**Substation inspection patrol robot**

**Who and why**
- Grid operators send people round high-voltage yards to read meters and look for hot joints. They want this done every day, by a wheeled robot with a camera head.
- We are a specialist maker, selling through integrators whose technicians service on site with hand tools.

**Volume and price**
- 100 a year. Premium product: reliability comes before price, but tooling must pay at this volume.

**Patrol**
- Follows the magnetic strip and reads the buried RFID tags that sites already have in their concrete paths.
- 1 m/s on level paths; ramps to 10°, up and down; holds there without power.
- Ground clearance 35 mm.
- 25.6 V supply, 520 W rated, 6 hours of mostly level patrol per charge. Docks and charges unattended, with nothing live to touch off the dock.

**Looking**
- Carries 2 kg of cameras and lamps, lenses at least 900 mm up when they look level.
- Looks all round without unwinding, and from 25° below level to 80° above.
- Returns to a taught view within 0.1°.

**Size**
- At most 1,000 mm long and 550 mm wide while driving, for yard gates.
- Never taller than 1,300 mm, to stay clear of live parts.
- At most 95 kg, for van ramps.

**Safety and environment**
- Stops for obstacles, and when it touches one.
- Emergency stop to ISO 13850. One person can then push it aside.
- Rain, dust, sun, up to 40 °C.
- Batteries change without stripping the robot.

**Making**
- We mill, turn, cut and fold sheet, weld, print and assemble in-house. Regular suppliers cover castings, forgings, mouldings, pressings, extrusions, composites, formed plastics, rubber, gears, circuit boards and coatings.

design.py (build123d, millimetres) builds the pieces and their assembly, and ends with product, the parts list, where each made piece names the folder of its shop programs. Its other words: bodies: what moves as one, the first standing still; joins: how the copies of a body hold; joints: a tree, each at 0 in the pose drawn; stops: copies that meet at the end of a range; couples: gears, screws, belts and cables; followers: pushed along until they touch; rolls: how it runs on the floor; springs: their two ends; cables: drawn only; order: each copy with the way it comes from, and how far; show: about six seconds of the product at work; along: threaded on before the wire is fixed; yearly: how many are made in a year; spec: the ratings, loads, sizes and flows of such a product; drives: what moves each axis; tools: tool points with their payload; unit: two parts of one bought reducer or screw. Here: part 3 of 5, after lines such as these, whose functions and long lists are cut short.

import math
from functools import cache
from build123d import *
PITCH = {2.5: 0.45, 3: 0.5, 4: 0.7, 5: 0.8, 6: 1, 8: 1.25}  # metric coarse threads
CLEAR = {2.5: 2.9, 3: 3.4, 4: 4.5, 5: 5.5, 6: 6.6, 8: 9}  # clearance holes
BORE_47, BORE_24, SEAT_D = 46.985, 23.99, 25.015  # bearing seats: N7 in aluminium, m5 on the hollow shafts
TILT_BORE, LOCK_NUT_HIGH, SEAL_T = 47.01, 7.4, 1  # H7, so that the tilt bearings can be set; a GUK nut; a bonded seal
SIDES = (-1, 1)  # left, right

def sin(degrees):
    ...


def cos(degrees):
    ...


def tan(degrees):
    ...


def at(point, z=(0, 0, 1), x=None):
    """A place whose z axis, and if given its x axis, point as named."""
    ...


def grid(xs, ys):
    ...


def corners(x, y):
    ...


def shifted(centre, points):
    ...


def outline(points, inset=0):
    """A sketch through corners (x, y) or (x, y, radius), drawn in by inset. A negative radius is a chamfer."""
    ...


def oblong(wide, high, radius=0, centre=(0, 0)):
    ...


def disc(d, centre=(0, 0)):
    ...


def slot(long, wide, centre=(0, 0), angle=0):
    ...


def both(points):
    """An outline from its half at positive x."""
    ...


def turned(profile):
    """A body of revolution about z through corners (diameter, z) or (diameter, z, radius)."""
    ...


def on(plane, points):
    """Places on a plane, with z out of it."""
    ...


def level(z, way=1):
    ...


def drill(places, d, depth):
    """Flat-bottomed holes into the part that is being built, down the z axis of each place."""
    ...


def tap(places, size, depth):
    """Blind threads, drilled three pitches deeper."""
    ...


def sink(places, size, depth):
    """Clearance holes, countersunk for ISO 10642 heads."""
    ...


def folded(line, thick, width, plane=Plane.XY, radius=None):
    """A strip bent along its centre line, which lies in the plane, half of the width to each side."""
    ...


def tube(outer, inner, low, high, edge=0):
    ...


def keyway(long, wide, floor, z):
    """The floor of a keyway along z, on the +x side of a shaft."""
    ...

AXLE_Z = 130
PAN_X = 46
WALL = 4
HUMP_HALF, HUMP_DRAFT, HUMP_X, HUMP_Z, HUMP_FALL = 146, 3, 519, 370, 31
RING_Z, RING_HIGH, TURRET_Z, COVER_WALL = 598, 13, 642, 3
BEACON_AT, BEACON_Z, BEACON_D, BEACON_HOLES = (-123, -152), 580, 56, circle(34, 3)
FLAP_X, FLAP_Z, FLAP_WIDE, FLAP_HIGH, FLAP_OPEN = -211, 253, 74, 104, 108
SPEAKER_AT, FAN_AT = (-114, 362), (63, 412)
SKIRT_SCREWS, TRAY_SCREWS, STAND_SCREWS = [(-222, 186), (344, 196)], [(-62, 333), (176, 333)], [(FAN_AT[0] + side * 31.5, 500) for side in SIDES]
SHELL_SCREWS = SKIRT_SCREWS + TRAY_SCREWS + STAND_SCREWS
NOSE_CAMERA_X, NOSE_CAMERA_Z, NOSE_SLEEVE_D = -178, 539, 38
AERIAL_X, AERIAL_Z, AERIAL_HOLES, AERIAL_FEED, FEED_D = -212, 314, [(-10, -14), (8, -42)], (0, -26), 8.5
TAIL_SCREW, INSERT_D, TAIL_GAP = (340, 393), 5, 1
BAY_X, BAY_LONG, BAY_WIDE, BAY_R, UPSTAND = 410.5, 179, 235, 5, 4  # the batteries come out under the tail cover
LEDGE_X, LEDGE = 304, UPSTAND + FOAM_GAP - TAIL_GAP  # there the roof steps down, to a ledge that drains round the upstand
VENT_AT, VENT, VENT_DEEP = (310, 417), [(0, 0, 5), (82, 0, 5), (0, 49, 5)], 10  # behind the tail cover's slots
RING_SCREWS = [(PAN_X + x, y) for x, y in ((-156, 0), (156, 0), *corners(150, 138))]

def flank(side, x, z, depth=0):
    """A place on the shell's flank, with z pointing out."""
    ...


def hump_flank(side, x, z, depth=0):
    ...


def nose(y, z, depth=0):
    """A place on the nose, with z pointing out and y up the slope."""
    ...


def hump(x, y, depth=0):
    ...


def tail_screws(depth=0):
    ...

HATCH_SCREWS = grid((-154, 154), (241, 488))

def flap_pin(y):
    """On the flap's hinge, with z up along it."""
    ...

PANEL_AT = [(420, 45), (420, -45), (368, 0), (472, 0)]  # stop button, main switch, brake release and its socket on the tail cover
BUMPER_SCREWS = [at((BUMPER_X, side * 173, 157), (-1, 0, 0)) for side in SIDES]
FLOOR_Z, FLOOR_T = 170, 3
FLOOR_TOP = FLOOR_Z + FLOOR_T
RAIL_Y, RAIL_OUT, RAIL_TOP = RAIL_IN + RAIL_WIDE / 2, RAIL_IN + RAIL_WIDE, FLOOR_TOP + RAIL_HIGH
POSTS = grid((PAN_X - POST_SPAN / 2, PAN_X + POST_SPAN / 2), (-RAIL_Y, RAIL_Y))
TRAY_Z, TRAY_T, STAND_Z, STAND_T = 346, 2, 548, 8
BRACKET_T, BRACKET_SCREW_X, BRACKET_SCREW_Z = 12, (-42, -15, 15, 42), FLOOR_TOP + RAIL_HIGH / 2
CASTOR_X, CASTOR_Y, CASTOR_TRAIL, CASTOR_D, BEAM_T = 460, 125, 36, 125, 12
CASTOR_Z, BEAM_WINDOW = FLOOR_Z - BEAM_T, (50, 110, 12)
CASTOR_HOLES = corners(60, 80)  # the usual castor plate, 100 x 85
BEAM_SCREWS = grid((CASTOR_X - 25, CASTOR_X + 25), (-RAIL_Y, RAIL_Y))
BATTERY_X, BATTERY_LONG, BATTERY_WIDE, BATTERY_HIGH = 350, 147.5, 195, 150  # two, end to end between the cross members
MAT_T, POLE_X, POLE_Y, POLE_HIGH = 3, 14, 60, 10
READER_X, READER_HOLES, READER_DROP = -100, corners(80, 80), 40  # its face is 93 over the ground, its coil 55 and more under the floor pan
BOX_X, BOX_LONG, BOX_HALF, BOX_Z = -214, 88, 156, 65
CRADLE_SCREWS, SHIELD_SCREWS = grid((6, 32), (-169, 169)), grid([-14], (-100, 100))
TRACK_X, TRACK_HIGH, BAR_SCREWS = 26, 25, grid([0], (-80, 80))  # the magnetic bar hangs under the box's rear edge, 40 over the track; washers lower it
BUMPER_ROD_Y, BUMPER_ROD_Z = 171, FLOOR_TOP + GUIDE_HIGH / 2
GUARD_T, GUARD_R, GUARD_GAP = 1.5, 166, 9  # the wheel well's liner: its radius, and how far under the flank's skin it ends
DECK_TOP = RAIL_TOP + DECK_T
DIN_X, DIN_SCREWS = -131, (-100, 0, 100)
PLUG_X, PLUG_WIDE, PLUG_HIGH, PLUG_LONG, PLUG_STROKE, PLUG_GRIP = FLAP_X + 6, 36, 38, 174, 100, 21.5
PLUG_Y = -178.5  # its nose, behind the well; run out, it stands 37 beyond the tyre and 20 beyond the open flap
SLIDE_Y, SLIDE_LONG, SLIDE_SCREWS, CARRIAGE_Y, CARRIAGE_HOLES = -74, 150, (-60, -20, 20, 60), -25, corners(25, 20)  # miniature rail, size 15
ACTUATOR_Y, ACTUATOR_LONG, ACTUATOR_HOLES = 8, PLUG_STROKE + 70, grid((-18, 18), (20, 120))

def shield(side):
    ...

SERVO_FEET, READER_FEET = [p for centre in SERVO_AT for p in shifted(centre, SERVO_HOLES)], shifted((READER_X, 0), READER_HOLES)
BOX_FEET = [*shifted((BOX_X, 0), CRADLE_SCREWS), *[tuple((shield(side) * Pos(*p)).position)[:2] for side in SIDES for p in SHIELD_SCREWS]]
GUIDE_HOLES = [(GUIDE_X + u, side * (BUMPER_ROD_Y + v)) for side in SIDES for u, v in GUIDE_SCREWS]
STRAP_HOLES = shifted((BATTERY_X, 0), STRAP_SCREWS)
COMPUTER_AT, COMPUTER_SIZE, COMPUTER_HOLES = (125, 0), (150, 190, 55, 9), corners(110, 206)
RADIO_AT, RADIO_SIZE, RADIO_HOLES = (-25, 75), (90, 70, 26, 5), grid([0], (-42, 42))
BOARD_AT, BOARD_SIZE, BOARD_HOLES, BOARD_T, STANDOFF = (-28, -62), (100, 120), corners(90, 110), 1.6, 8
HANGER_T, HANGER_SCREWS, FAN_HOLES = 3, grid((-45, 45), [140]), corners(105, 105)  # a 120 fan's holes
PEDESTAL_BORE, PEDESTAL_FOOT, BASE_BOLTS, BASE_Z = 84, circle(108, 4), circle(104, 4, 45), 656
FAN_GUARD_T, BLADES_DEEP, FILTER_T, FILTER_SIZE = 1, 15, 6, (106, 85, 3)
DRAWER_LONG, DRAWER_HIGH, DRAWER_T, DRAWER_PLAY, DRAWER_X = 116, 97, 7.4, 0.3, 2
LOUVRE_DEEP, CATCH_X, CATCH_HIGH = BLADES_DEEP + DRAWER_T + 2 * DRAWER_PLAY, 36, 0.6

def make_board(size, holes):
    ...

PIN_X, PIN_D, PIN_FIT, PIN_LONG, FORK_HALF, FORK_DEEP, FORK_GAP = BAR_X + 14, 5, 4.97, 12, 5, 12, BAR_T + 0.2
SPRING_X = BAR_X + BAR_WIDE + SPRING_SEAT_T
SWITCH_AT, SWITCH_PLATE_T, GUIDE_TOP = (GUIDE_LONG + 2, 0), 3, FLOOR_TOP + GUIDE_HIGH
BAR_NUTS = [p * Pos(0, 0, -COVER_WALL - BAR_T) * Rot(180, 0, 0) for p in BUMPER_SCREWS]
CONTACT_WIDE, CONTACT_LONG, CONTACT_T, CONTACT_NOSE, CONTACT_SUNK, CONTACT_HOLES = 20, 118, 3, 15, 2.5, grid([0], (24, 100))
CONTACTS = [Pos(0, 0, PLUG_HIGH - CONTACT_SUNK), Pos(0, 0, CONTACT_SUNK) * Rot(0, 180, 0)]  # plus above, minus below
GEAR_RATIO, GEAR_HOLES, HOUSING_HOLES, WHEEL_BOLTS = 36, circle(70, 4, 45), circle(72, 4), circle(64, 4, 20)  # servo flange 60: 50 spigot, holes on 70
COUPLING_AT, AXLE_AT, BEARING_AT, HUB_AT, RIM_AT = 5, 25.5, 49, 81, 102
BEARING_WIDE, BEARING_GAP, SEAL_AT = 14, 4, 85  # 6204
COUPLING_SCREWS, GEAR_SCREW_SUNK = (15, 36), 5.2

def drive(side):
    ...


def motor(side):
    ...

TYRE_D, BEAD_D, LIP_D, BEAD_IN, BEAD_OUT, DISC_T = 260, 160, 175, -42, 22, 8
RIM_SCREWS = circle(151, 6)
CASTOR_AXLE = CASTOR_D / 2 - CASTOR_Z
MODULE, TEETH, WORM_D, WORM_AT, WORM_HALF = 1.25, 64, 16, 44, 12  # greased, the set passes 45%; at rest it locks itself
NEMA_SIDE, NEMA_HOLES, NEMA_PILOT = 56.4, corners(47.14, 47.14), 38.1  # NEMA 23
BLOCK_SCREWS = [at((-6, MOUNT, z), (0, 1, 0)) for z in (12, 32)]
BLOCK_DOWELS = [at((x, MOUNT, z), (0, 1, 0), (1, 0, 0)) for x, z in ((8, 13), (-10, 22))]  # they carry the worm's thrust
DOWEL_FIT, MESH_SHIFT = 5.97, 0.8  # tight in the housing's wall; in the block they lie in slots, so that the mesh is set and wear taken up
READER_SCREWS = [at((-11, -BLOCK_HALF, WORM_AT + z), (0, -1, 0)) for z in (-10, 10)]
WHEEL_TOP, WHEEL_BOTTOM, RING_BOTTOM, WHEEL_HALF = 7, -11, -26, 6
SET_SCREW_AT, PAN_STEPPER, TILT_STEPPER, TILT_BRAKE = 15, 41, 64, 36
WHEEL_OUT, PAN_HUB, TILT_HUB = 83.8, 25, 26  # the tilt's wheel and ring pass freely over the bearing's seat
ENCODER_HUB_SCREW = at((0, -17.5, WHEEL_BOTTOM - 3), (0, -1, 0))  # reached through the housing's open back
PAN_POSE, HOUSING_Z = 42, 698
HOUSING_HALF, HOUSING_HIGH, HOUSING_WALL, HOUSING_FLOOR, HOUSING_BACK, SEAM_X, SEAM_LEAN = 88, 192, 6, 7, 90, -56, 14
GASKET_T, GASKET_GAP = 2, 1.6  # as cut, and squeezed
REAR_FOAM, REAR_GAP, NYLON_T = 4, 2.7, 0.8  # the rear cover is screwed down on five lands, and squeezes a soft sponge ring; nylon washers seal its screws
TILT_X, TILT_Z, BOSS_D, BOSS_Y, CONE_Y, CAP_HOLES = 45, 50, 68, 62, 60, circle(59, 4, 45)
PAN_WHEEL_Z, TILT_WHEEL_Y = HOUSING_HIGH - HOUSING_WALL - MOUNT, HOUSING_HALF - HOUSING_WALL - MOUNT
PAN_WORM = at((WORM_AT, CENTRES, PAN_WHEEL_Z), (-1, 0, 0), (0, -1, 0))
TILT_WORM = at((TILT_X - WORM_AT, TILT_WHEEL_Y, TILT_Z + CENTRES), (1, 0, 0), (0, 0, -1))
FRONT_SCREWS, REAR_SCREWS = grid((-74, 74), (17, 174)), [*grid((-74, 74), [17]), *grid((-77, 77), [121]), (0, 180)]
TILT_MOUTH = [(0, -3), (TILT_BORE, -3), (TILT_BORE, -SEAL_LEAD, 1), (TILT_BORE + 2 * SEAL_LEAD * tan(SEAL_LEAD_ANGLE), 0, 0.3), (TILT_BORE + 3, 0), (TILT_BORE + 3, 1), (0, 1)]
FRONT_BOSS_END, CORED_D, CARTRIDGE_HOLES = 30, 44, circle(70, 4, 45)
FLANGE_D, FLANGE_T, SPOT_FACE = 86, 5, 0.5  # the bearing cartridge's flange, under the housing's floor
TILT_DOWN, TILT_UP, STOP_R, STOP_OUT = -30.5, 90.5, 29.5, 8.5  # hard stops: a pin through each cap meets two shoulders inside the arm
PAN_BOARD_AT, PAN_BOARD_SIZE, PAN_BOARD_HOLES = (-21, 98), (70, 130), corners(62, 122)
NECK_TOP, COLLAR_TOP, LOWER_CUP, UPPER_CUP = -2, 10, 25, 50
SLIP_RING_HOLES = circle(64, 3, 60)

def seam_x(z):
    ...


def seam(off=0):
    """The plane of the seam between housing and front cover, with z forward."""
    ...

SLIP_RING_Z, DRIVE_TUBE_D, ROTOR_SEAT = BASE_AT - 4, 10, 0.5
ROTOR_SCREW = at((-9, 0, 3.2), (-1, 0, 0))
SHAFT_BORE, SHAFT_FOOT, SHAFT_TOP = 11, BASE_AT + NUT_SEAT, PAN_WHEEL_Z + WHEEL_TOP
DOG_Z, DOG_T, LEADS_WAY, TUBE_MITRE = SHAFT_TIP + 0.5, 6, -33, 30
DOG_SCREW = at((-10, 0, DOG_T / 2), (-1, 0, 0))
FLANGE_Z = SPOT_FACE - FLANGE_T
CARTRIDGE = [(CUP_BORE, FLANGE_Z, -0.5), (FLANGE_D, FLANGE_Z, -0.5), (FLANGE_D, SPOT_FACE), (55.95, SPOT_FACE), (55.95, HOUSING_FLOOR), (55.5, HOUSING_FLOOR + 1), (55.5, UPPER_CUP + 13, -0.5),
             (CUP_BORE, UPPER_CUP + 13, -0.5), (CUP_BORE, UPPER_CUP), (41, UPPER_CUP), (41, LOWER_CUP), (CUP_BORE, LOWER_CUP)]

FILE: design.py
def make_pan_cartridge():
    """With shaft, bearings and seal it is built and set on the bench, and goes into the housing from below."""
    with BuildPart() as cartridge:
        add(turned(CARTRIDGE))
        sink(on(level(FLANGE_Z, -1), CARTRIDGE_HOLES), 5, FLANGE_T)
    return cartridge.part


def housing_section(inset=0):
    return oblong(2 * (HOUSING_HALF - inset), HOUSING_HIGH - 2 * inset, 10 - inset, (0, HOUSING_HIGH / 2))


def screw_lugs(screws, radius=6):
    """Bosses for screws at (y, z), each run into the nearest walls."""
    with BuildSketch(mode=Mode.PRIVATE) as lugs:
        for y, z in screws:
            dy = math.copysign(15, y) * (abs(y) > 60)
            dz = 15 * ((z > HOUSING_HIGH - 30) - (z < 30))
            add(oblong(2 * radius + abs(dy), 2 * radius + abs(dz), radius - 0.5, (y + dy / 2, z + dz / 2)))
        add(housing_section(2), mode=Mode.INTERSECT)
    return lugs.sketch


def tilt_side(side, y):
    return at((TILT_X, side * y, TILT_Z), (0, side, 0), (0, 0, -1))


def tilt_cap(side):
    """On the housing's side, with x toward the stop pin."""
    middle = (TILT_DOWN + TILT_UP) / 2
    return at((TILT_X, side * HOUSING_HALF, TILT_Z), (0, side, 0), (sin(middle), 0, cos(middle)))


def housing_casting():
    with BuildPart() as ring:
        extrude(Plane.YZ.offset(HOUSING_BACK) * housing_section(), -200)
        room = oblong(2 * (HOUSING_HALF - HOUSING_WALL), HOUSING_HIGH - HOUSING_WALL - HOUSING_FLOOR, 4, (0, (HOUSING_HIGH - HOUSING_WALL + HOUSING_FLOOR) / 2))
        extrude(Plane.YZ * room, 200, both=True, mode=Mode.SUBTRACT)
        extrude(Plane.YZ.offset(HOUSING_BACK) * screw_lugs(REAR_SCREWS[:2]), -200)
        extrude(Plane.YZ.offset(HOUSING_BACK) * screw_lugs(REAR_SCREWS[2:], 5), TILT_X - HOUSING_BACK)
        for p in REAR_SCREWS:
            extrude(Plane.YZ.offset(HOUSING_BACK) * disc(8, p), REAR_GAP)
        extrude(Plane.YZ.offset(FRONT_BOSS_END) * screw_lugs([p for p in FRONT_SCREWS if p[1] > 100]), -100)
        for side in SIDES:
            extrude(tilt_side(side, BOSS_Y) * disc(BOSS_D), HOUSING_HALF - BOSS_Y - 2)
            extrude(Plane.XZ.offset(-side * BOSS_Y) * oblong(BOSS_D - 28, 24, 0, (TILT_X, HOUSING_FLOOR + 10)), HOUSING_HALF - BOSS_Y - 8, dir=(0, side, 0))
            drill([tilt_side(side, HOUSING_HALF)], CORED_D, HOUSING_HALF - BOSS_Y)
        split(bisect_by=seam(), keep=Keep.BOTTOM)
    return ring.part


def front_screw(y, z):
    """On the housing's seam, looking forward."""
    return at((seam_x(z), y, z), (-1, 0, 0))


def make_pan_housing():
    with BuildPart() as housing:
        add(housing_casting())
        drill([Rot(180, 0, 0)], 56, HOUSING_FLOOR)
        drill([tilt_side(side, HOUSING_HALF) for side in SIDES], TILT_BORE, HOUSING_HALF - BOSS_Y)
        with Locations(*[tilt_side(side, HOUSING_HALF) for side in SIDES]):
            add(turned(TILT_MOUTH), mode=Mode.SUBTRACT)
        drill([Rot(180, 0, 0)], FLANGE_D + 1, SPOT_FACE)
        drill(on(level(0, -1), CARTRIDGE_HOLES), 5, HOUSING_FLOOR)
        tap([tilt_cap(side) * Pos(*p) for side in SIDES for p in CAP_HOLES], 4, 10)
        drill([tilt_cap(side) * Pos(STOP_R, 0) for side in SIDES], DOWEL_FIT, 10)
        for holes, d in ((BLOCK_SCREWS, 5 + MESH_SHIFT), (BLOCK_DOWELS, DOWEL_FIT)):
            drill([worm * p * Pos(0, 0, HOUSING_WALL) for worm in (PAN_WORM, TILT_WORM) for p in holes], d, HOUSING_WALL)
        tap([front_screw(*p) * Pos(0, 0, 1) for p in FRONT_SCREWS], 4, 12)
        tap([at((HOUSING_BACK + REAR_GAP, y, z), (1, 0, 0)) for y, z in REAR_SCREWS], 4, 10)
    return housing.part


FRONT_WALL, FRONT_GRIP = 3.5, 21.5


def front_body(inset):
    """Its front clears the tilt motor's brake. Its brow slopes back, and stays 12 clear of the bridge as the head looks down."""
    side = [(60, 0), (-106, 0, 12), (-109, 129, 24), (-16, HOUSING_HIGH, 24), (60, HOUSING_HIGH)]
    with BuildPart() as body:
        extrude(Plane.XZ * outline(side, inset), HOUSING_HALF - inset, both=True)
        fillet([e for e in body.edges() if abs(e.center().Y) > 50 and e.center().X < 50], 10 - inset)
    return body.part


def front_hollow():
    with BuildPart() as hollow:
        add(front_body(FRONT_WALL))
        extrude(Plane.YZ * screw_lugs(FRONT_SCREWS, 7), 120, both=True, mode=Mode.SUBTRACT)
    return hollow.part


def front_casting():
    with BuildPart() as cover:
        add(front_body(0))
        add(front_hollow(), mode=Mode.SUBTRACT)
        split(bisect_by=seam(GASKET_GAP), keep=Keep.TOP)
        drill([front_screw(*p) * Pos(0, 0, FRONT_GRIP + 60) for p in FRONT_SCREWS], 9, 60)
        extrude(Plane.YZ.offset(-106) * oblong(96, 32, 3, (0, 58)), -5, mode=Mode.SUBTRACT)  # recess for the type plate
        for side in SIDES:
            extrude(Plane.YZ.offset(-106) * disc(20, (side * 24, 58)), -1)  # two round pads in it
    return cover.part


def make_front_cover():
    with BuildPart() as cover:
        add(front_casting())
        drill([front_screw(*p) * Pos(0, 0, FRONT_GRIP) for p in FRONT_SCREWS], CLEAR[4], FRONT_GRIP + 2)
    return cover.part


def gasket_ring(thick, stretch=1):
    with BuildPart() as ring:
        extrude(oblong(2 * HOUSING_HALF - 1, (HOUSING_HIGH - 1) * stretch, 10, (0, HOUSING_HIGH * stretch / 2)), thick)
        extrude(oblong(2 * HOUSING_HALF - 13, (HOUSING_HIGH - 13) * stretch, 4, (0, HOUSING_HIGH * stretch / 2)), thick, mode=Mode.SUBTRACT)
    return ring.part


def make_front_gasket():
    stretch = 1 / cos(SEAM_LEAN)
    with BuildPart() as seal:
        add(gasket_ring(GASKET_T, stretch))
        extrude(screw_lugs([(y, z * stretch) for y, z in FRONT_SCREWS], 5.5), GASKET_T)
        drill(on(level(GASKET_T), [(y, z * stretch + 0.2) for y, z in FRONT_SCREWS]), 5.2, GASKET_T)
    return seal.part


def make_rear_gasket():
    return gasket_ring(REAR_FOAM)


def make_rear_cover():
    with BuildPart() as cover:
        extrude(housing_section(), 3)
        drill(on(level(3), REAR_SCREWS), CLEAR[4], 3)
        drill(on(level(3), shifted(PAN_BOARD_AT, PAN_BOARD_HOLES)), 4.2, 3)
    return cover.part


def make_pan_board():
    return make_board(PAN_BOARD_SIZE, PAN_BOARD_HOLES)


SHIM_T, ARM_BOSS_Y, ARM_Y, ARM_T, SHAFT_END, CABLE_OFF = 0.5, 93, 97, 14, 105, 2.5  # the shims are chosen to preload the bearings, and to centre the wheel under the worm
CAP_DEEP, CAP_GROOVE = HOUSING_HALF - CONE_Y - 15 - SHIM_T, (44.6, -5.2, -3)  # the groove of an O-ring 44 x 1.5
TILT_CAP = [(40, -CAP_DEEP), (46.95, -CAP_DEEP, -0.5), (46.95, 0), (72, 0), (72, 4, -0.5), (40, 4, -0.5)]


def make_tilt_cap():
    with BuildPart() as cap:
        add(turned(TILT_CAP))
        add(tube(48, *CAP_GROOVE), mode=Mode.SUBTRACT)
        sink(on(level(4), CAP_HOLES), 4, 4)
        drill([Pos(STOP_R, 0, 4)], 6.2, 4)
    return cap.part


HUB_SEAT_D, TRACK_D, TRACK_Y = TILT_HUB - 0.02, 24.97, CONE_Y + 16  # the shaft steps down to both ends: wheel and ring slide on, and each cone is pressed over its own seat only
TILT_SHAFT = [(SHAFT_BORE, -SHAFT_END), (21.98, -SHAFT_END, -0.5), (21.98, -ARM_BOSS_Y), (TRACK_D, -ARM_BOSS_Y, -1), (TRACK_D, -TRACK_Y), (SEAT_D, 1 - TRACK_Y), (SEAT_D, -CONE_Y), (30, -CONE_Y),
              (30, TILT_WHEEL_Y + RING_BOTTOM), (HUB_SEAT_D, TILT_WHEEL_Y + RING_BOTTOM), (HUB_SEAT_D, CONE_Y - 1), (SEAT_D, CONE_Y - 0.3), (SEAT_D, TRACK_Y - 1), (TRACK_D, TRACK_Y),
              (TRACK_D, ARM_BOSS_Y, -1), (21.98, ARM_BOSS_Y), (21.98, SHAFT_END, -0.5), (SHAFT_BORE, SHAFT_END, -1.5)]
TILT_KEYS = [(32, 6, 9.5, TILT_WHEEL_Y - 9.5), *[(24, 6, 7.5, side * (ARM_BOSS_Y + 9)) for side in SIDES]]  # the arms' keyways run out at the ends
TILT_PORT = Plane.YZ.offset(3) * slot(26, 8, (0, -42), 90)  # where the head's cable goes in


def make_tilt_shaft():
    with BuildPart() as shaft:
        add(turned(TILT_SHAFT))
        for key in TILT_KEYS:
            extrude(keyway(*key), 6, mode=Mode.SUBTRACT)
        extrude(TILT_PORT, 15, mode=Mode.SUBTRACT)
    return shaft.part


# The arms are drawn about the tilt axis, with y up and z outward.
HEAD_Z = 922
ARM_TOP, ARM_STEP, ARM_HALF, BRIDGE_HALF, BRIDGE_T = HEAD_Z - HOUSING_Z - TILT_Z, 59, 33, 60, 12
ARM_SCREWS, LOWER_SCREWS, UPPER_SCREWS = grid((-41, 41), [ARM_TOP - BRIDGE_T / 2]), grid((-20, 20), [32]), grid((-16, 16), [115])
ARM_KEYWAY, HEAD_SCREWS = 13.8, shifted((TILT_X, 0), corners(80, 90))
ARM_SLIT, ARM_CLAMP = 1.6, at((23, -10, ARM_T / 2), (0, -1, 0))  # the hub is slit a quarter turn from its keyway, and a screw draws it shut on the shaft


def arm_outline():
    return outline(both([(ARM_HALF, -36, ARM_HALF - 1), (ARM_HALF, ARM_STEP - 10, 80), (BRIDGE_HALF, ARM_TOP - 14, 20), (BRIDGE_HALF, ARM_TOP, 2)]))


def arm_boss():
    """Cut away over the stop pin's swing."""
    half = (TILT_UP - TILT_DOWN) / 2
    apex = -3 / sin(half)
    with BuildSketch(mode=Mode.PRIVATE) as boss:
        add(disc(64))
        add(outline([(0, apex), (80 * tan(half), 80 + apex), (-80 * tan(half), 80 + apex)]), mode=Mode.SUBTRACT)
        add(disc(42))
        fillet([v for v in boss.vertices() if abs(math.hypot(v.X, v.Y) - 21) < 0.01 and v.Y > 1], 4.2)
    return boss.sketch


def arm_blank():
    with BuildPart() as arm:
        extrude(arm_outline(), ARM_T)
        extrude(arm_boss(), ARM_BOSS_Y - ARM_Y)
        drill([Pos(0, 0, ARM_T)], 22, 30)
        extrude(level(ARM_T) * oblong(9, ARM_TOP + 10, 0, (0, ARM_TOP / 2 + 5)), -9, mode=Mode.SUBTRACT)  # cable way
        drill(on(level(ARM_T), ARM_SCREWS), CLEAR[5], ARM_T)
        tap(on(level(ARM_T), LOWER_SCREWS + UPPER_SCREWS), 4, 9.5)
    return arm.part


def arm_drilled():
    with BuildPart() as arm:
        add(arm_blank())
        drill([ARM_CLAMP * Pos(0, 0, 30)], 9.5, 30)
        drill([ARM_CLAMP], CLEAR[5], 10)
        tap([ARM_CLAMP], 5, 27)
    return arm.part


def make_arm():
    with BuildPart() as arm:
        add(arm_drilled())
        extrude(oblong(40, ARM_SLIT, 0, (20, 0)), 30, both=True, mode=Mode.SUBTRACT)
        extrude(oblong(6, ARM_KEYWAY, 0, (0, -ARM_KEYWAY / 2)), 30, both=True, mode=Mode.SUBTRACT)
    return arm.part


def arm_cover(low, high, thick, screws):
    with BuildPart() as cover:
        extrude(arm_outline(), thick)
        extrude(oblong(200, high - low, 0, (0, (low + high) / 2)), thick, mode=Mode.INTERSECT)
        sink(on(level(thick), screws), 4, thick)
    return cover.part


def make_hub_cover():
    return arm_cover(-50, ARM_STEP - 0.3, 4, LOWER_SCREWS)


def make_arm_cover():
    return arm_cover(ARM_STEP, ARM_TOP - BRIDGE_T - 1, 8, UPPER_SCREWS)


def make_bridge():
    with BuildPart() as bridge:
        extrude(oblong(2 * BRIDGE_HALF, 2 * ARM_Y), -BRIDGE_T)
        extrude(oblong(56, 156, 12), -BRIDGE_T, mode=Mode.SUBTRACT)
        extrude(level(4 - BRIDGE_T) * oblong(67, 2 * ARM_Y), -4, mode=Mode.SUBTRACT)  # room for a finger over the front cover
        sink(on(level(-BRIDGE_T, -1), [(x - TILT_X, y) for x, y in HEAD_SCREWS]), 5, BRIDGE_T)
        tap([at((x, side * ARM_Y, -BRIDGE_T / 2), (0, side, 0)) for side in SIDES for x, _ in ARM_SCREWS], 5, 13)
    return bridge.part


# ---------------------------------------------------------------- head; z = 0 is its underside
HEAD_HALF, HEAD_WALL, HEAD_WEB, HEAD_FRONT, HEAD_REAR, HEAD_BEVEL = 122, 3, 150, -128, 176, 8
BELLY = [(62, 0, 60), (HEAD_HALF, 12, 14)]
FACE_X, BACK_PLATE_X, PLUG_T, CORD_AT, PLATE_SCREW_AT = HEAD_FRONT + 3, HEAD_REAR - 3, 13, 8.5, 4.5
WIPER_Z, WINDOW_R, WIPER_BOSS_R, WINDOW_SILL, GLASS_T = 32, 106, 29, 35, 4
LENS_Y, LENS_Z, LENS_D, PORT_Y, PORT_Z, PORT_D = 55, 71, 58, 91, 122, 36
POD_Z, POD_OUT, POD_X, POD_LONG, POD_BORE, POD_PLATE, POD_GLASS = 63, 38, -93, 120, 67, 5, 50
POD_SCREWS, POD_FIXING, POD_CABLE = [(81, 0), (8, -26), (8, 26)], (-42, 10), -14
PLATE_SCREW_Z, CHIN_SCREW_Y, WIPER_SCREWS, SIDE_LINES = (24, 100), 76, grid((-8.5, 8.5), [WIPER_Z]), (56, 86)
SEAT_CUT, SEAT_PLAY, SEAT_LEAD, CORD_ROOM = 0.8, 0.1, 0.6, 1.55  # both ends of the profile are milled to size, with a shoulder and a lead-in for the 2 mm cord
BROW_T, BROW_PITCH = 3, 13
ROOF_RIB_Y, ROOF_RIB_R = 3.5 * BROW_PITCH, 1  # two ribs tie the roof to the sun shield, so that it keeps the cords squeezed; they end behind the brow, between its vents
POD_SEAT, POD_TIP = POD_OUT - POD_BORE / 2, 87.5
CAMERA_STANDOFF, POD_SEAL_T, POD_SEAL_GAP = 30, 1, 0.8
CAMERA_PLATE_Z, CAMERA_PLATE_T, CAMERA_SCREWS = HEAD_WALL + SEAL_T + CAMERA_STANDOFF, 4, (-30, 25)
CODEC_AT, CODEC_SIZE, CODEC_HOLES, HEAD_CABLE_Y = (122, 0), (60, 120, 28, 8), grid([0], (-68, 68)), ARM_Y + ARM_T - 4.5

BELLY_SLOPE = math.degrees(math.atan2(BELLY[1][1], HEAD_HALF - BELLY[0][0]))


def belly(x, y):
    """A place on the casing's sloping underside, with z pointing out."""
    return Pos(x, y, (abs(y) - BELLY[0][0]) * tan(BELLY_SLOPE)) * Rot(180 + math.copysign(BELLY_SLOPE, y), 0, 0)


HEAD_INLET, HEAD_CABLE_D = belly(TILT_X, HEAD_CABLE_Y - 1), 5


def head_room(inset=0):
    return outline(both([*BELLY, (HEAD_HALF, HEAD_WEB, 9)]), HEAD_WALL + inset)


def head_outline(inset=0):
    return outline(both([*BELLY, (HEAD_HALF, 163, 16), (0, 175, 900)]), inset)


def air_channel(inset=0):
    """Between the roof and the sun shield."""
    with BuildSketch(mode=Mode.PRIVATE) as channel:
        add(head_outline(HEAD_WALL + inset))
        add(oblong(300, 100, 0, (0, HEAD_WEB + inset + 50)), mode=Mode.INTERSECT)
    return channel.sketch


def air_ways():
    """The air channel, parted by the ribs."""
    with BuildSketch(mode=Mode.PRIVATE) as ways:
        add(air_channel())
        with Locations(*grid((-ROOF_RIB_Y, ROOF_RIB_Y), [HEAD_WEB])):
            Rectangle(HEAD_WALL, 100, mode=Mode.SUBTRACT)
        fillet([v for v in ways.vertices() if abs(abs(v.X) - ROOF_RIB_Y) < HEAD_WALL], ROOF_RIB_R)
    return ways.sketch


def head_section():
    with BuildSketch(mode=Mode.PRIVATE) as section:
        add(head_outline())
        add(head_room(), mode=Mode.SUBTRACT)
        add(air_ways(), mode=Mode.SUBTRACT)
        with Locations(*grid((-HEAD_HALF - 0.8, HEAD_HALF + 0.8), SIDE_LINES)):
            Circle(1.2, mode=Mode.SUBTRACT)
    return section.sketch


def head_side(side, x, z, depth=0):
    return at((x, side * (HEAD_HALF - depth), z), (0, side, 0))


def plate_screws(x):
    """Round an end plate, on the outside of the casing."""
    return [*[head_side(side, x, z) for side in SIDES for z in PLATE_SCREW_Z], *[belly(x, side * CHIN_SCREW_Y) for side in SIDES]]


PLATE_SCREWS = plate_screws(FACE_X + PLATE_SCREW_AT) + plate_screws(BACK_PLATE_X - PLATE_SCREW_AT)
HEAD_SEATS = [Plane.YZ.offset(x) * head_room(-SEAT_CUT) for x in (FACE_X + PLUG_T, BACK_PLATE_X - PLUG_T)]  # their shoulders
BROW_SEAT = Plane.YZ.offset(FACE_X + BROW_T) * air_channel()


def make_head_casing():
    slope = 200 * tan(HEAD_BEVEL)
    with BuildPart() as casing:
        extrude(Plane.YZ * head_section(), 300, both=True)
        extrude(Plane.XZ * outline([(HEAD_FRONT, 0), (HEAD_REAR, 0), (HEAD_REAR + slope, 200), (HEAD_FRONT - slope, 200)]), 200, both=True, mode=Mode.INTERSECT)
        for way, seat in zip(SIDES, HEAD_SEATS):
            extrude(seat, 60, dir=(way, 0, 0), mode=Mode.SUBTRACT)
        extrude(BROW_SEAT, 60, dir=(-1, 0, 0), mode=Mode.SUBTRACT)
        ends = casing.faces().filter_by(lambda f: f.geom_type == GeomType.PLANE and abs(abs(f.normal_at().X) - cos(HEAD_BEVEL)) < 1e-4)
        chamfer([edge for end in ends for edge in end.inner_wires().sort_by(SortBy.LENGTH)[-1].edges()], SEAT_LEAD)
        drill(PLATE_SCREWS, CLEAR[4], HEAD_WALL + 1)
        drill([head_side(side, x, POD_Z) for side in SIDES for x in POD_FIXING], 4, HEAD_WALL)
        drill([head_side(side, POD_CABLE, POD_Z) for side in SIDES], 7, HEAD_WALL)
        drill(on(level(0, -1), HEAD_SCREWS), CLEAR[5], HEAD_WALL)
        drill([HEAD_INLET * Pos(0, 0, 1)], 9, HEAD_WALL + 2)
    return casing.part


def cord_groove():
    return head_room(CORD_ROOM - SEAT_CUT)

def head_plug():
    """A plate that closes an end of the casing, with a groove for its cord seal. Its outer face is z = 0."""
    across = at((0, 0, 0), (1, 0, 0), (0, 1, 0)).inverse()
    with BuildPart() as plate:
        extrude(head_room(SEAT_PLAY - SEAT_CUT), -PLUG_T)
        extrude(level(-CORD_AT) * head_room(-SEAT_CUT), -2.5, mode=Mode.SUBTRACT)
        extrude(level(-CORD_AT) * cord_groove(), -2.5)
        tap([across * p * Pos(0, 0, SEAT_CUT - SEAT_PLAY - HEAD_WALL) for p in plate_screws(-PLATE_SCREW_AT)], 4, 9)
    return plate.part


def window(inset=0):
    with BuildSketch(mode=Mode.PRIVATE) as arch:
        with Locations((0, WIPER_Z)):
            Circle(WINDOW_R - inset)
            Circle(WIPER_BOSS_R + inset, mode=Mode.SUBTRACT)
        add(oblong(300, 200, 0, (0, WINDOW_SILL + inset + 100)), mode=Mode.INTERSECT)
        fillet(arch.vertices().group_by(Axis.Y)[0], 2.6 - inset)
    return arch.sketch


def make_faceplate():
    with BuildPart() as plate:
        add(head_plug())
        extrude(window(), -GLASS_T, mode=Mode.SUBTRACT)
        hollow = both([(18, 50, 9), (18, 22, 9), (105, 22, 9), (105, 102, 9), (70, 102, 9), (70, 138, 9)])
        extrude(level(-PLUG_T) * outline(hollow), PLUG_T - GLASS_T - 3, dir=(0, 0, 1), mode=Mode.SUBTRACT)
        drill(on(level(0), grid((-LENS_Y, LENS_Y), [LENS_Z])), LENS_D - 4, PLUG_T)
        ports = on(level(0), grid((-PORT_Y, PORT_Y), [PORT_Z]))
        drill(ports, PORT_D, GLASS_T)
        drill(ports, PORT_D - 6, PLUG_T)
        drill([Pos(0, WIPER_Z)], 6.2, PLUG_T)
        drill([at((0, WIPER_Z, -PLUG_T), (0, 0, -1))], 8.5, 2)  # seat of the wiper shaft's O-ring
        sink(on(level(0), WIPER_SCREWS), 3, PLUG_T)
    return plate.part


def make_back_plate():
    with BuildPart() as plate:
        add(head_plug())
        extrude(level(-PLUG_T) * oblong(210, 116, 10, (0, 80)), PLUG_T - 3, mode=Mode.SUBTRACT)
    return plate.part


def make_cord_seal():
    with BuildPart() as cord:
        extrude(level(-CORD_AT - 0.45) * head_room(CORD_ROOM - SEAT_CUT - 2), -1.6)  # round cord, drawn square with its area; it is squeezed by 0.45
        extrude(level(-CORD_AT - 0.45) * cord_groove(), -1.6, mode=Mode.SUBTRACT)
    return cord.part


def make_window():
    with BuildPart() as glass:
        extrude(window(0.2), -GLASS_T)
        drill(on(level(0), grid((-LENS_Y, LENS_Y), [LENS_Z])), LENS_D + 0.2, GLASS_T)
    return glass.part


def make_pane(d, thick):
    return tube(d, 0, -thick, 0, 0.3)


def make_port_lamp():
    return turned([(0, -26), (PORT_D - 6.2, -26), (PORT_D - 6.2, -GLASS_T), (PORT_D - 0.3, -GLASS_T), (PORT_D - 0.3, 0), (PORT_D - 8, 0), (PORT_D - 12, -2), (0, -2)])


def make_brow():
    """The row of vents over the face."""
    with BuildPart() as brow:
        extrude(air_channel(0.15), -BROW_T)
        drill(on(level(0), grid([BROW_PITCH * k for k in range(-7, 8)], [HEAD_WEB + 6.5])), 7, BROW_T)
    return brow.part


def pod_outline():
    """x runs out from the head's side."""
    with BuildSketch(mode=Mode.PRIVATE) as shape:
        add(disc(2 * POD_OUT + 4, (POD_OUT, 0)))
        add(oblong(100, 100, 0, (50, 0)), mode=Mode.INTERSECT)
        add(outline([(0, -34, 11), (POD_OUT, -34), (POD_OUT, 34), (0, 34, 11)]))
        add(outline([(POD_OUT + 16, -26), (94, 0, 7), (POD_OUT + 16, 26)]))
        fillet([v for v in shape.vertices() if abs(math.hypot(v.X - POD_OUT, v.Y) - POD_OUT - 2) < 0.01 and v.X > 12 and abs(v.Y) > 1], 12)
    return shape.sketch


def pod_section():
    with BuildSketch(mode=Mode.PRIVATE) as section:
        add(pod_outline())
        add(disc(POD_BORE, (POD_OUT, 0)), mode=Mode.SUBTRACT)
        add(oblong(4, 10, 0, (POD_SEAT + 2, 0)), mode=Mode.SUBTRACT)  # a flat for the screws' heads
        for side in SIDES:  # thinner between the screws
            with BuildLine(mode=Mode.PRIVATE) as relief:
                CenterArc((POD_OUT, 0), POD_BORE / 2, side * 22, side * 98)
            SlotArc(relief.wire(), 7.4, mode=Mode.SUBTRACT)
    return section.sketch


def pod(side):
    """The pod's middle, with z along the head."""
    return at((POD_X + POD_LONG / 2, side * (HEAD_HALF + POD_SEAL_GAP), POD_Z), (-1, 0, 0), (0, side, 0))


def pod_radial(x, out):
    """So far out from the casing, at a place along the head."""
    return at((out, 0, POD_X + POD_LONG / 2 - x), (1, 0, 0))


def make_pod():
    with BuildPart() as body:
        extrude(pod_section(), POD_LONG / 2, both=True)
        for way in SIDES:
            tap(on(level(way * POD_LONG / 2, way), POD_SCREWS), 4, 9)
        for x, d in (*[(x, CLEAR[4]) for x in POD_FIXING], (POD_CABLE, 7)):
            drill([pod_radial(x, POD_SEAT + 1)], d, POD_SEAT + 1)
        for d, depth in ((5, 8), (5 - PITCH[5], 20)):  # the driver reaches the screws through the rib; a set screw then plugs each hole
            drill([pod_radial(x, POD_TIP + 1) for x in POD_FIXING], d, depth)
    return body.part


def pod_plate(hole):
    with BuildPart() as plate:
        extrude(pod_outline(), POD_PLATE)
        if hole:
            drill([Pos(POD_OUT, 0, POD_PLATE)], hole, POD_PLATE)
        sink(on(level(POD_PLATE), POD_SCREWS), 4, POD_PLATE)
    return plate.part


def make_pod_bezel():
    return pod_plate(POD_GLASS + 0.2)


def make_pod_cap():
    return pod_plate(0)


def make_pod_gasket():
    with BuildPart() as seal:
        extrude(pod_outline(), POD_SEAL_T)
        drill([Pos(POD_OUT, 0, POD_SEAL_T)], POD_BORE - 6, POD_SEAL_T)
        drill(on(level(POD_SEAL_T), POD_SCREWS), 4.2, POD_SEAL_T)
    return seal.part


def make_pod_pad():  # between pod and casing
    with BuildPart() as pad:
        extrude(oblong(POD_LONG - 4, 44, 6, (POD_X + POD_LONG / 2, 0)), POD_SEAL_T)
        drill(on(level(POD_SEAL_T), grid(POD_FIXING, [0])), CLEAR[4], POD_SEAL_T)
        drill([Pos(POD_CABLE, 0, POD_SEAL_T)], 7, POD_SEAL_T)
    return pad.part


def make_pod_lamp():
    return turned([(0, -40), (50, -40), (POD_BORE - 0.2, -26), (POD_BORE - 0.2, 0), (48, 0), (14, -22), (10, -17), (0, -16)])


def make_camera_plate():
    with BuildPart() as plate:
        extrude(oblong(190, 160, 8, (50, 0)), CAMERA_PLATE_T)
        for x, long, wide in ((-2, 62, 56), (55, 32, 90), (117, 32, 100)):
            extrude(oblong(long, wide, 8, (x, 0)), CAMERA_PLATE_T, mode=Mode.SUBTRACT)
        top = level(CAMERA_PLATE_T)
        sink(on(top, HEAD_SCREWS), 5, CAMERA_PLATE_T)
        drill(on(top, grid(CAMERA_SCREWS, (-LENS_Y, LENS_Y))), 5, CAMERA_PLATE_T)  # wide, to align the cameras
        drill(on(top, shifted(CODEC_AT, CODEC_HOLES)), 4, CAMERA_PLATE_T)
    return plate.part


CAMERA_UP = LENS_Z - CAMERA_PLATE_Z - CAMERA_PLATE_T


def make_camera(long, lens):
    with BuildPart() as camera:
        extrude(Plane.YZ.offset(-48) * oblong(60, 2 * CAMERA_UP, 4, (0, CAMERA_UP)), long)
        with Locations(at((-48, 0, CAMERA_UP), (-1, 0, 0))):
            add(turned([(0, 0), (lens - 8, 0), (lens - 8, 18), (lens, 22), (lens, 61), (lens - 6, 61), (lens - 10, 57), (0, 57)]))
        drill(on(level(0, -1), grid(CAMERA_SCREWS, [0])), 4, 7)
    return camera.part


def make_wiper_motor():
    with BuildPart() as case:
        add(turned([(0, -60), (24.4, -60, 1), (24.4, -24), (25, -24), (25, 0), (6.1, 0), (6.1, -6), (10.1, -6), (10.1, -12), (0, -12)]))
        drill(on(level(0), grid((-8.5, 8.5), [0])), 3, 5)
    return case.part


WIPER_OUT, WIPER_PARK = 12, 3


def make_wiper_shaft():
    with BuildPart() as shaft:
        add(turned([(0, -11.95), (10, -11.95), (10, -6.05), (5.98, -6.05), (5.98, PLUG_T + WIPER_OUT), (0, PLUG_T + WIPER_OUT)]))
        extrude(level(PLUG_T + 2) * oblong(2, 6, 0, (3.5, 0)), WIPER_OUT, mode=Mode.SUBTRACT)
    return shaft.part


LEAF_T, LEAF_WIDE, LEAF_ROOT, LEAF_SCREWS, LEAF_FREE = 0.4, 8, 26, grid((-14, -21.5), [0]), 7  # bent so many degrees further than it sits, it presses with 1.5 N
BLADE_X, BLADE_LONG, BLADE_HIGH, SADDLE_Z = -68.5, 69, 4, 9.5


def make_wiper_arm():
    """The hub that carries the leaf. It points to -x; z = 0 is the face of the glass."""
    with BuildPart() as arm:
        with BuildSketch(level(6)) as plan:
            add(disc(20))
            add(outline([(0, 7), (-LEAF_ROOT, 4.5, 2), (-LEAF_ROOT, -4.5, 2), (0, -7)]))
            fillet([v for v in plan.vertices() if -10 < v.X < -5 and abs(v.Y) > 1], 5)
        extrude(amount=WIPER_OUT - 6)
        extrude(level(1.5) * disc(20), WIPER_OUT - 1.5)
        drill([Pos(0, 0, WIPER_OUT)], 6, WIPER_OUT)
        drill(on(level(WIPER_OUT), LEAF_SCREWS), 3, WIPER_OUT - 6)
        drill([at((10, 0, 7), (1, 0, 0))], 3, 8)
    return arm.part


def make_wiper_leaf():
    """It follows the blade's wear over 5 mm, and keeps its drag under 0.1 N m."""
    root, tip = WIPER_OUT + LEAF_T / 2, SADDLE_Z + LEAF_T / 2
    with BuildPart() as leaf:
        add(folded([(-9, root), (-LEAF_ROOT - 1, root), (BLADE_X + 8, tip), (BLADE_X - 5, tip)], LEAF_T, LEAF_WIDE, Plane.XZ, 2))
        drill(on(level(WIPER_OUT + 1), [*LEAF_SCREWS, (BLADE_X, 0)]), CLEAR[3], 5)
    return leaf.part


def make_wiper_blade():
    """Its lip flips on a thin neck."""
    with BuildPart() as rubber:
        extrude(Plane.YZ.offset(BLADE_X) * outline(both([(0.3, -0.15), (0.5, 1), (1.5, 2.2), (0.3, 2.2), (0.3, 3), (2.5, 3), (2.5, BLADE_HIGH)])), BLADE_LONG / 2, both=True)
    return rubber.part


def make_blade_carrier():
    """The leaf lies between the cheeks of its saddle."""
    with BuildPart() as carrier:
        extrude(level(BLADE_HIGH) * oblong(BLADE_LONG, 7, 2, (BLADE_X, 0)), 2)
        extrude(level(BLADE_HIGH) * oblong(12, LEAF_WIDE + 2.4, 1, (BLADE_X, 0)), SADDLE_Z + 1 - BLADE_HIGH)
        extrude(level(SADDLE_Z) * oblong(12, LEAF_WIDE + 0.4, 0, (BLADE_X, 0)), 1, mode=Mode.SUBTRACT)
        drill([Pos(BLADE_X, 0, SADDLE_Z)], 3, SADDLE_Z - BLADE_HIGH)
    return carrier.part


# ---------------------------------------------------------------- places
FLIP = Rot(180, 0, 0)
STATOR = Pos(PAN_X, 0, HOUSING_Z)
PAN = STATOR * Rot(0, 0, PAN_POSE)
TILT = PAN * tilt_side(1, 0)
HEAD = PAN * Pos(0, 0, HEAD_Z - HOUSING_Z)
FACE, BACK = HEAD * at((FACE_X, 0, 0), (-1, 0, 0), (0, -1, 0)), HEAD * at((BACK_PLATE_X, 0, 0), (1, 0, 0), (0, 1, 0))
WIPER = FACE * Pos(0, WIPER_Z) * Rot(0, 0, -WIPER_PARK)
WIPER_MOTOR = FACE * Pos(0, WIPER_Z, -PLUG_T)
REAR = PAN * at((HOUSING_BACK + REAR_GAP, 0, 0), (1, 0, 0), (0, 1, 0))
PAN_BOARD = REAR * Pos(*PAN_BOARD_AT, 3 - STANDOFF) * FLIP
DRIVES, MOTORS, PODS = [drive(side) for side in SIDES], [motor(side) for side in SIDES], [HEAD * pod(side) for side in SIDES]
BLOCKS = [PAN * PAN_WORM, PAN * TILT_WORM]
WORMS = [BLOCKS[0] * Rot(0, 0, (90 + PAN_POSE) * TEETH % 360), BLOCKS[1]]
WORM_WHEELS = [STATOR * Pos(0, 0, PAN_WHEEL_Z), TILT * Pos(0, 0, TILT_WHEEL_Y)]
TAPERS = [PAN * Pos(0, 0, LOWER_CUP) * FLIP, PAN * Pos(0, 0, UPPER_CUP), *[PAN * tilt_side(side, CONE_Y + 15) * FLIP for side in SIDES]]
CAPS = [PAN * tilt_cap(side) for side in SIDES]
ARMS = [PAN * at((TILT_X, side * ARM_Y, TILT_Z), (0, side, 0), (-side, 0, 0)) for side in SIDES]
CASTORS = [Pos(CASTOR_X, side * CASTOR_Y, CASTOR_Z) for side in SIDES]
CASTOR_HUBS = [p * at((CASTOR_TRAIL, 0, CASTOR_AXLE), (0, 1, 0)) for p in CASTORS]
HANGERS = [Pos(FAN_AT[0], 0) * Rot(0, 0, 90 - 90 * side) for side in SIDES]
GUARDS = [at((0, side * RAIL_OUT, AXLE_Z), (0, side, 0), (-side, 0, 0)) for side in SIDES]
RODS = [at((PIN_X, side * BUMPER_ROD_Y, BUMPER_ROD_Z), (-1, 0, 0), (0, 0, 1)) for side in SIDES]
SPRINGS = [at((SPRING_X, side * BUMPER_ROD_Y, BUMPER_ROD_Z), (1, 0, 0)) for side in SIDES]
BAY = hump(BAY_X + LEDGE * sin(HUMP_FALL), 0, LEDGE)
VENTS = [hump_flank(side, *VENT_AT, WALL) for side in SIDES]
ROTOR, DOG = PAN * Pos(0, 0, SLIP_RING_Z), PAN * Pos(0, 0, DOG_Z)
BATTERIES = [Pos(BATTERY_X, 0, FLOOR_TOP + MAT_T) * Rot(0, 0, turn) * Pos(-BATTERY_LONG / 2, 0) for turn in (0, 180)]
LOUVRE = flank(1, *FAN_AT, WALL + HANGER_T) * FLIP
FAN, DRAWER = LOUVRE * Pos(0, 0, LOUVRE_DEEP), LOUVRE * Pos(DRAWER_X, 0, BLADES_DEEP + DRAWER_PLAY)
FLAP = flank(-1, FLAP_X, FLAP_Z)
FLAP_HINGE = FLAP * flap_pin(0)
PLUG = Pos(PLUG_X, PLUG_Y, FLAP_Z - PLUG_HIGH / 2)
ACTUATOR = at((PLUG_X, ACTUATOR_Y, FLAP_Z), (0, -1, 0), (1, 0, 0))
AERIAL = flank(1, AERIAL_X, AERIAL_Z)
TRACK, READER_Z = Pos(BOX_X + TRACK_X, 0, BOX_Z), FLOOR_Z - READER_DROP
NOSE_CAMERA = at((NOSE_CAMERA_X, 0, NOSE_CAMERA_Z), (-1, 0, 0))
PANEL = [hump(*p, -TAIL_GAP - COVER_WALL) for p in PANEL_AT]
CAMERA_DECK = HEAD * Pos(0, 0, CAMERA_PLATE_Z + CAMERA_PLATE_T)
TRAY_TOP, STAND_TOP, POD_END = TRAY_Z + TRAY_T, STAND_Z + STAND_T, POD_LONG / 2 + POD_SEAL_GAP
WASHER_T, BEARINGS_AT = 1.6, (BEARING_AT, BEARING_AT + BEARING_WIDE + BEARING_GAP)
TRAY_UNITS = shifted(COMPUTER_AT, COMPUTER_HOLES) + shifted(RADIO_AT, RADIO_HOLES)
HANGER_HOLES = [(FAN_AT[0] + x, side * y) for side in SIDES for x, y in HANGER_SCREWS]


def spots(frames, points, z=0, way=1):
    """Places at a height in each frame, with z up or down."""
    return [frame * Pos(*p, z) * (Pos() if way > 0 else FLIP) for frame in frames for p in points]


def above(points, z):
    return spots([Pos()], points, z)


def below(points, z):
    return spots([Pos()], points, z, -1)


def key_at(floor, z):
    return at((floor, 0, z), (1, 0, 0), (0, 0, 1))


SCREWS = {  # standard, size, length, places
    "Beam screw": ("ISO4762", 8, 55, above(BEAM_SCREWS, RAIL_TOP + WASHER_T)),
    "Castor bolt": ("ISO4017", 8, 16, spots(CASTORS, CASTOR_HOLES, -5, -1)),
    "Post screw": ("ISO4762", 8, 60, below(POSTS, FLOOR_Z - WASHER_T)),
    "Stand screw": ("ISO7380", 8, 20, above(POSTS, STAND_TOP)),
    "Pedestal screw": ("ISO4762", 8, 20, below(shifted((PAN_X, 0), PEDESTAL_FOOT), STAND_Z)),
    "Base stud": ("ROD", 8, 40, above(shifted((PAN_X, 0), BASE_BOLTS), BASE_Z + 28)),
    "Hanger screw": ("ISO7380", 6, 16, above(HANGER_HOLES, STAND_TOP)),
    "Shell screw": ("ISO7380", 6, 16, [flank(side, x, z, -WASHER_T) for side in SIDES for x, z in SHELL_SCREWS]),
    "Hatch screw": ("ISO7380", 5, 10, [nose(y, z, -SEAL_T) for y, z in HATCH_SCREWS]),
    "Tail screw": ("ISO7380", 4, 8, tail_screws(-TAIL_GAP - COVER_WALL)),
    "Ring screw": ("TAPPING", 4.2, 13, below(RING_SCREWS, RING_Z - WALL)),
    "Beacon screw": ("ISO7380", 4, 10, below(shifted(BEACON_AT, BEACON_HOLES), BEACON_Z - WALL)),
    "Aerial screw": ("ISO4762", 4, 10, spots([AERIAL], AERIAL_HOLES, -WALL, -1)),
    "Strap screw": ("ISO4017", 5, 10, above(STRAP_HOLES, FLOOR_TOP + 2)),
    "Servo drive screw": ("ISO4762", 4, 10, above(SERVO_FEET, FLOOR_TOP + 3)),
    "Tag reader screw": ("ISO4762", 4, 45, below(READER_FEET, READER_Z - 37)),
    "Shield screw": ("ISO4762", 5, 8, spots([shield(side) for side in SIDES], SHIELD_SCREWS, -2, -1)),
    "Cradle screw": ("ISO4762", 5, 8, below(shifted((BOX_X, 0), CRADLE_SCREWS), FLOOR_Z - 2)),
    "Track sensor screw": ("ISO7380", 4, 8, spots([TRACK], BAR_SCREWS, 2)),
    "Guide screw": ("ISO4762", 6, 35, above(GUIDE_HOLES, GUIDE_TOP + SWITCH_PLATE_T)),
    "Bumper screw": ("ISO7380", 6, 16, [p * Pos(0, 0, WASHER_T) for p in BUMPER_SCREWS]),
    "DIN rail screw": ("ISO7380", 4, 6, above(grid([DIN_X], DIN_SCREWS), DECK_TOP + 1)),
    "Slide screw": ("ISO4762", 3, 10, above([(PLUG_X, SLIDE_Y + y) for y in SLIDE_SCREWS], DECK_TOP + 5.5)),
    "Plug screw": ("ISO4762", 3, 25, spots([PLUG], shifted((0, CARRIAGE_Y - PLUG_Y), CARRIAGE_HOLES), PLUG_GRIP)),
    "Contact screw": ("ISO10642", 3, 10, spots([PLUG * seat for seat in CONTACTS], CONTACT_HOLES, CONTACT_T)),
    "Actuator screw": ("ISO4762", 4, 8, above(shifted((PLUG_X, ACTUATOR_Y), ACTUATOR_HOLES), DECK_TOP + 4)),
    "Tray unit screw": ("ISO4762", 4, 8, above(TRAY_UNITS, TRAY_TOP + 3)),
    "Controller screw": ("ISO4762", 3, 6, above(shifted(BOARD_AT, BOARD_HOLES), TRAY_Z + STANDOFF + BOARD_T)),
    "Fan screw": ("ISO10642", 4, 60, spots([LOUVRE], FAN_HOLES, -HANGER_T, -1)),
    "Bracket screw": ("ISO7380", 8, 40, spots(GUARDS, grid(BRACKET_SCREW_X, [BRACKET_SCREW_Z - AXLE_Z]), GUARD_T)),
    "Gearbox screw": ("ISO4762", 5, 16, spots(DRIVES, GEAR_HOLES, BRACKET_T - GEAR_SCREW_SUNK)),
    "Coupling screw": ("ISO4026", 5, 6, [p * at((-14, 0, z), (-1, 0, 0)) for p in DRIVES for z in COUPLING_SCREWS]),
    "Motor screw": ("ISO4762", 5, 16, spots(MOTORS, GEAR_HOLES, 7)),
    "Axle housing screw": ("ISO4762", 6, 20, spots(DRIVES, HOUSING_HOLES, BRACKET_T + 10)),
    "Hub screw": ("ISO7380", 8, 16, spots(DRIVES, [(0, 0)], RIM_AT + 2)),
    "Wheel bolt": ("ISO4017", 8, 16, spots(DRIVES, WHEEL_BOLTS, RIM_AT + DISC_T)),
    "Rim screw": ("ISO7380", 4, 10, spots(DRIVES, RIM_SCREWS, RIM_AT + BEAD_IN - 3, -1)),
    "Slip ring screw": ("ISO4762", 4, 10, below(shifted((PAN_X, 0), SLIP_RING_HOLES), BASE_Z - 7)),
    "Tube screw": ("ISO4026", 3, 4, [ROTOR * ROTOR_SCREW, DOG * DOG_SCREW * Pos(0, 0, -1)]),
    "Cartridge screw": ("ISO10642", 5, 12, spots([PAN], CARTRIDGE_HOLES, FLANGE_Z, -1)),
    "Stepper screw": ("ISO4762", 5, 12, spots(BLOCKS, NEMA_HOLES, -5, -1)),
    "Worm screw": ("ISO4026", 4, 5, [p * at((8.5, 0, SET_SCREW_AT), (1, 0, 0)) for p in WORMS]),
    "Encoder screw": ("ISO4762", 3, 12, [block * p * Pos(0, 0, 6.8) for block in BLOCKS for p in READER_SCREWS]),
    "Encoder hub screw": ("ISO4026", 3, 4, [WORM_WHEELS[1] * ENCODER_HUB_SCREW * Pos(0, 0, -0.5)]),
    "Block screw": ("ISO7380", 5, 16, [block * p * Pos(0, 0, HOUSING_WALL + SEAL_T) for block in BLOCKS for p in BLOCK_SCREWS]),
    "Cap screw": ("ISO10642", 4, 12, spots(CAPS, CAP_HOLES, 4)),
    "Front cover screw": ("ISO4762", 4, 30, [PAN * front_screw(*p) * Pos(0, 0, FRONT_GRIP) for p in FRONT_SCREWS]),
    "Rear cover screw": ("ISO7380", 4, 12, spots([REAR], REAR_SCREWS, 3 + NYLON_T)),
    "Pan board screw": ("ISO4762", 3, 5, spots([REAR], shifted(PAN_BOARD_AT, PAN_BOARD_HOLES), 3 - STANDOFF - BOARD_T, -1)),
    "Arm clamp screw": ("ISO4762", 5, 25, [p * ARM_CLAMP for p in ARMS]),
    "Arm screw": ("ISO4762", 5, 25, spots(ARMS, ARM_SCREWS, ARM_T)),
    "Hub cover screw": ("ISO10642", 4, 12, spots(ARMS, LOWER_SCREWS, ARM_T + 4)),
    "Arm cover screw": ("ISO10642", 4, 16, spots(ARMS, UPPER_SCREWS, ARM_T + 8)),
    "Head screw": ("ISO10642", 5, 25, spots([HEAD], HEAD_SCREWS, -BRIDGE_T, -1)),
    "Camera plate screw": ("ISO10642", 5, 12, spots([CAMERA_DECK], HEAD_SCREWS)),
    "Camera screw": ("ISO4762", 4, 10, spots([CAMERA_DECK], [(x, y) for y in (-LENS_Y, LENS_Y) for x in CAMERA_SCREWS], -CAMERA_PLATE_T, -1)),
    "Codec screw": ("ISO4762", 4, 8, spots([CAMERA_DECK], shifted(CODEC_AT, CODEC_HOLES), 3)),
    "Plate screw": ("ISO7380", 4, 10, [HEAD * p for p in PLATE_SCREWS]),
    "Pod screw": ("ISO4762", 4, 10, [p * pod_radial(x, POD_SEAT) for p in PODS for x in POD_FIXING]),
    "Pod plug screw": ("ISO4026", 5, 5, [p * pod_radial(x, POD_TIP - 0.5) for p in PODS for x in POD_FIXING]),
    "Bezel screw": ("ISO10642", 4, 12, [p for place in PODS for way in SIDES for p in spots([place], POD_SCREWS, way * (POD_END + POD_PLATE), way)]),
    "Wiper motor screw": ("ISO10642", 3, 16, spots([FACE], WIPER_SCREWS)),
    "Wiper arm screw": ("ISO4026", 3, 6, [WIPER * at((8.5, 0, 7), (1, 0, 0))]),
    "Leaf screw": ("ISO7380", 3, 5, spots([WIPER], LEAF_SCREWS, WIPER_OUT + LEAF_T) + spots([WIPER], [(BLADE_X, 0)], SADDLE_Z + LEAF_T)),
}
CLINCH_NUTS = {  # size, places
    "Skirt nut": (6, [flank(side, x, z, WALL + FLOOR_T) * FLIP for side in SIDES for x, z in SKIRT_SCREWS]),
    "Strap nut": (5, below(STRAP_HOLES, FLOOR_Z)),
    "Floor nut": (4, below(SERVO_FEET, FLOOR_Z) + above(READER_FEET, FLOOR_TOP)),
    "Box nut": (5, above(BOX_FEET, FLOOR_TOP)),
    "Guide nut": (6, below(GUIDE_HOLES, FLOOR_Z)),
    "Bumper nut": (6, BAR_NUTS),
    "Tray flange nut": (6, [flank(side, x, z, WALL + TRAY_T) * FLIP for side in SIDES for x, z in TRAY_SCREWS]),
    "Tray nut": (4, below(TRAY_UNITS, TRAY_Z)),
    "Hanger nut": (6, [p for side in SIDES for p in (*[flank(side, x, z, WALL + HANGER_T) * FLIP for x, z in STAND_SCREWS], *below([q for q in HANGER_HOLES if q[1] * side > 0], STAND_Z - HANGER_T))]),
}
